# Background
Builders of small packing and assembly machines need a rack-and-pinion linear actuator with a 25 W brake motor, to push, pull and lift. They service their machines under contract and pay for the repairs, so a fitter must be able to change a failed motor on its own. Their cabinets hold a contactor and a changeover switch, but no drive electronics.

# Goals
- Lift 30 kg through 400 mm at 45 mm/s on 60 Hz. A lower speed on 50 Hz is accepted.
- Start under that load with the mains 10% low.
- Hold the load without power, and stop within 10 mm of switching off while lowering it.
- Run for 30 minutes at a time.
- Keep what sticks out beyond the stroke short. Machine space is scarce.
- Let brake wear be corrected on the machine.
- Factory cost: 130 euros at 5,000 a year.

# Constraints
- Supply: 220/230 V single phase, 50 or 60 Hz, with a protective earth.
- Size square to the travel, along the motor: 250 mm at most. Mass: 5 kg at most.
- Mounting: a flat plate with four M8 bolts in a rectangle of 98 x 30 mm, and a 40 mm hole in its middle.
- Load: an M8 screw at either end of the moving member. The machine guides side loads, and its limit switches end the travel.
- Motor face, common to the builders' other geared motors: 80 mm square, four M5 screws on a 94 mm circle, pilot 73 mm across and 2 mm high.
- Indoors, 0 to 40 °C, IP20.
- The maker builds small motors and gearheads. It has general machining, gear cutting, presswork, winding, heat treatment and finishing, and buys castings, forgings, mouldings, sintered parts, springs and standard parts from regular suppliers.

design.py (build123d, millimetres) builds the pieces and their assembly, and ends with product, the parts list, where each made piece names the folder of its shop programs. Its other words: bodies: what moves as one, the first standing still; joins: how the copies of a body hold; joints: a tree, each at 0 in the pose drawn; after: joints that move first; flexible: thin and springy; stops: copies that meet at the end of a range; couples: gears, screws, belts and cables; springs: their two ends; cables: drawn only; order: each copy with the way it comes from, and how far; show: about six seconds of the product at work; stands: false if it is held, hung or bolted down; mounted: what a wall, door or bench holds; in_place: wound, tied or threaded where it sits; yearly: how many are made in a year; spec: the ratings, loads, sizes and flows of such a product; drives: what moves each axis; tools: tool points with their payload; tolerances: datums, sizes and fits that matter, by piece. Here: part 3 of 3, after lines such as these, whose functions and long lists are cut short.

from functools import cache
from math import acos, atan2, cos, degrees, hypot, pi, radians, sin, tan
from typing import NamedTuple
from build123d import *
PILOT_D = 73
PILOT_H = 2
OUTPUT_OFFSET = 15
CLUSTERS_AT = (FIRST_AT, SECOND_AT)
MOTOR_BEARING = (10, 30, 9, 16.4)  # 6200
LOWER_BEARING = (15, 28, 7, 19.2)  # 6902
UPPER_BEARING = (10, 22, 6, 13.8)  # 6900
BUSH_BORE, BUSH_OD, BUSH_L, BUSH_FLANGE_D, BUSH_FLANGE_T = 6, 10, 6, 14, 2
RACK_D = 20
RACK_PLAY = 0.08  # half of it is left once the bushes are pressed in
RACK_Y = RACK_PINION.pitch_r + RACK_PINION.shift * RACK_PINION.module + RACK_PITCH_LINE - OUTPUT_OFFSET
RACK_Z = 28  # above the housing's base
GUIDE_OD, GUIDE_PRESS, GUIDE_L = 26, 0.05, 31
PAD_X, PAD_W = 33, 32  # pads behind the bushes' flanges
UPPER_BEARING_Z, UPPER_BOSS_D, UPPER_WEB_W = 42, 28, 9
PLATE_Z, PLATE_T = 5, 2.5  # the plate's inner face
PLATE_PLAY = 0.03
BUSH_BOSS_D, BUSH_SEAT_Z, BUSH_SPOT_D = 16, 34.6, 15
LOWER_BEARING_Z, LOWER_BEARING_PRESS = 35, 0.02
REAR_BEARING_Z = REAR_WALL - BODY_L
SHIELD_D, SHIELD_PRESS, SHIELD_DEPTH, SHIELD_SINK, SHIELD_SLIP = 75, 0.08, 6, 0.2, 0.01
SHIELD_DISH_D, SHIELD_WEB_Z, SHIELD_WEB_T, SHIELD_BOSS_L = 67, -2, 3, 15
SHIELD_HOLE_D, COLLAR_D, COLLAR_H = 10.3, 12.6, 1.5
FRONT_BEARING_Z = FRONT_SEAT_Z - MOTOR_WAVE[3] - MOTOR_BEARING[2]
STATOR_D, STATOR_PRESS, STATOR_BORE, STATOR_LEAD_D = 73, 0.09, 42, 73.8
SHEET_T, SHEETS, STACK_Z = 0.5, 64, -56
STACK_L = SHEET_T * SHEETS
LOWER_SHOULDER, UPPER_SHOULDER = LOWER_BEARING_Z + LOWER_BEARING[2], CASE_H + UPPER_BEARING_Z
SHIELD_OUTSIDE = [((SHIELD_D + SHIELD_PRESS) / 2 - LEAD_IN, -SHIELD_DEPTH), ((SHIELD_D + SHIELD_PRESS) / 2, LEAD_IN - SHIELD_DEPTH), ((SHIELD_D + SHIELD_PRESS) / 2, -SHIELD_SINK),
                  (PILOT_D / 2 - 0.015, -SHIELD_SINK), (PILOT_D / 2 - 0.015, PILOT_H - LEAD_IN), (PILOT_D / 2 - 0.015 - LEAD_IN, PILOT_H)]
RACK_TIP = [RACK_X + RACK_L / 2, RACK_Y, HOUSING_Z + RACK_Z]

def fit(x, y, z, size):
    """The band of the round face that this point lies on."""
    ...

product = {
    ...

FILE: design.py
    "tolerances": {
        "Rack": {"features": [fit(0, (RACK_D - RACK_PLAY) / 2, 0, "h7")]},
        "Rack bush": {"features": [fit(RACK_D / 2, 0, -GUIDE_L / 3, "H7"), fit((GUIDE_OD + GUIDE_PRESS) / 2, 0, -GUIDE_L / 3, "js7")]},
        "Rack housing": {"general": "ISO 2768-mK", "features": [
            fit(UPPER_BEARING[1] / 2, -OUTPUT_OFFSET, UPPER_BEARING_Z + UPPER_BEARING[2] / 2, "H7"),  # the ring slides under its wave washer
            *[fit(side * (PAD_X + 2), RACK_Y + GUIDE_OD / 2, RACK_Z, "H7") for side in (-1, 1)]]},
        "Reduction case": {"general": "ISO 2768-mK", "features": [
            fit(PILOT_D / 2, 0, PLATE_Z / 2, "H7"),
            fit((LOWER_BEARING[1] - LOWER_BEARING_PRESS) / 2, -OUTPUT_OFFSET, LOWER_BEARING_Z + LOWER_BEARING[2] / 2, "JS6"),  # a light press on the ring
            *[fit(x + BUSH_OD / 2, y, BUSH_SEAT_Z + 2, "H7") for x, y in CLUSTERS_AT]]},
        "Bearing plate": {"general": "ISO 2768-mK", "features": [
            fit((PILOT_D - PLATE_PLAY) / 2, 0, PLATE_Z - PLATE_T / 2, [-0.016, PLATE_PLAY]),  # 73 h8
            *[fit(x + BUSH_OD / 2, y, PLATE_Z - 2, "H7") for x, y in CLUSTERS_AT]]},
        "Motor shaft": {"general": "ISO 2768-mK", "features": [  # a light press in the bearings
            {"at": [MOTOR_BEARING[0] / 2, 0, z + MOTOR_BEARING[2] / 2], "size": [0, 0.007], "ra": 0.4} for z in (REAR_BEARING_Z, FRONT_BEARING_Z)]},
        "Output shaft": {"general": "ISO 2768-mK", "features": [  # a light press in the bearings
            {"at": [LOWER_BEARING[0] / 2, 0, LOWER_BEARING_Z + LOWER_BEARING[2] / 2], "size": [0, 0.009], "ra": 0.4},
            {"at": [UPPER_BEARING[0] / 2, 0, UPPER_SHOULDER + UPPER_BEARING[2] / 2], "size": [0, 0.007], "ra": 0.4}]},
        "Front shield": {"features": [
            fit(SHIELD_OUTSIDE[3][0], 0, PILOT_H / 2, [0, 0.03]),
            fit(SHIELD_OUTSIDE[1][0], 0, -SHIELD_DEPTH / 2, "h6"),
            fit((MOTOR_BEARING[1] + SHIELD_SLIP) / 2, 0, FRONT_BEARING_Z + MOTOR_BEARING[2] / 2, "H6"),  # the ring slides under its wave washer
            fit(SHIELD_HOLE_D / 2, 0, SHIELD_WEB_Z, "H9")]},
        "Motor case": {"features": [  # shield and stator stay tight when the motor is hot
            fit(SHIELD_D / 2, 0, -SHIELD_DEPTH / 2, "H6"),
            fit(STATOR_D / 2, 0, STACK_Z + STACK_L / 2, "H6"),
            fit(MOTOR_BEARING[1] / 2, 0, REAR_BEARING_Z + MOTOR_BEARING[2] / 2, "H6")]},
    },
    "stands": False,
    "mounted": ["Rack housing-1"],
    "spec": {
        "grams": 4300,
        "volts": 230, "watts": 78, "ip": 20, "rpm": 1450,
        "loads": [{"on": "Rack-1", "newtons": 300, "way": [-1, 0, 0], "at": RACK_TIP}],
        "mates": [["Rack-1", "M8"]],
    },
}
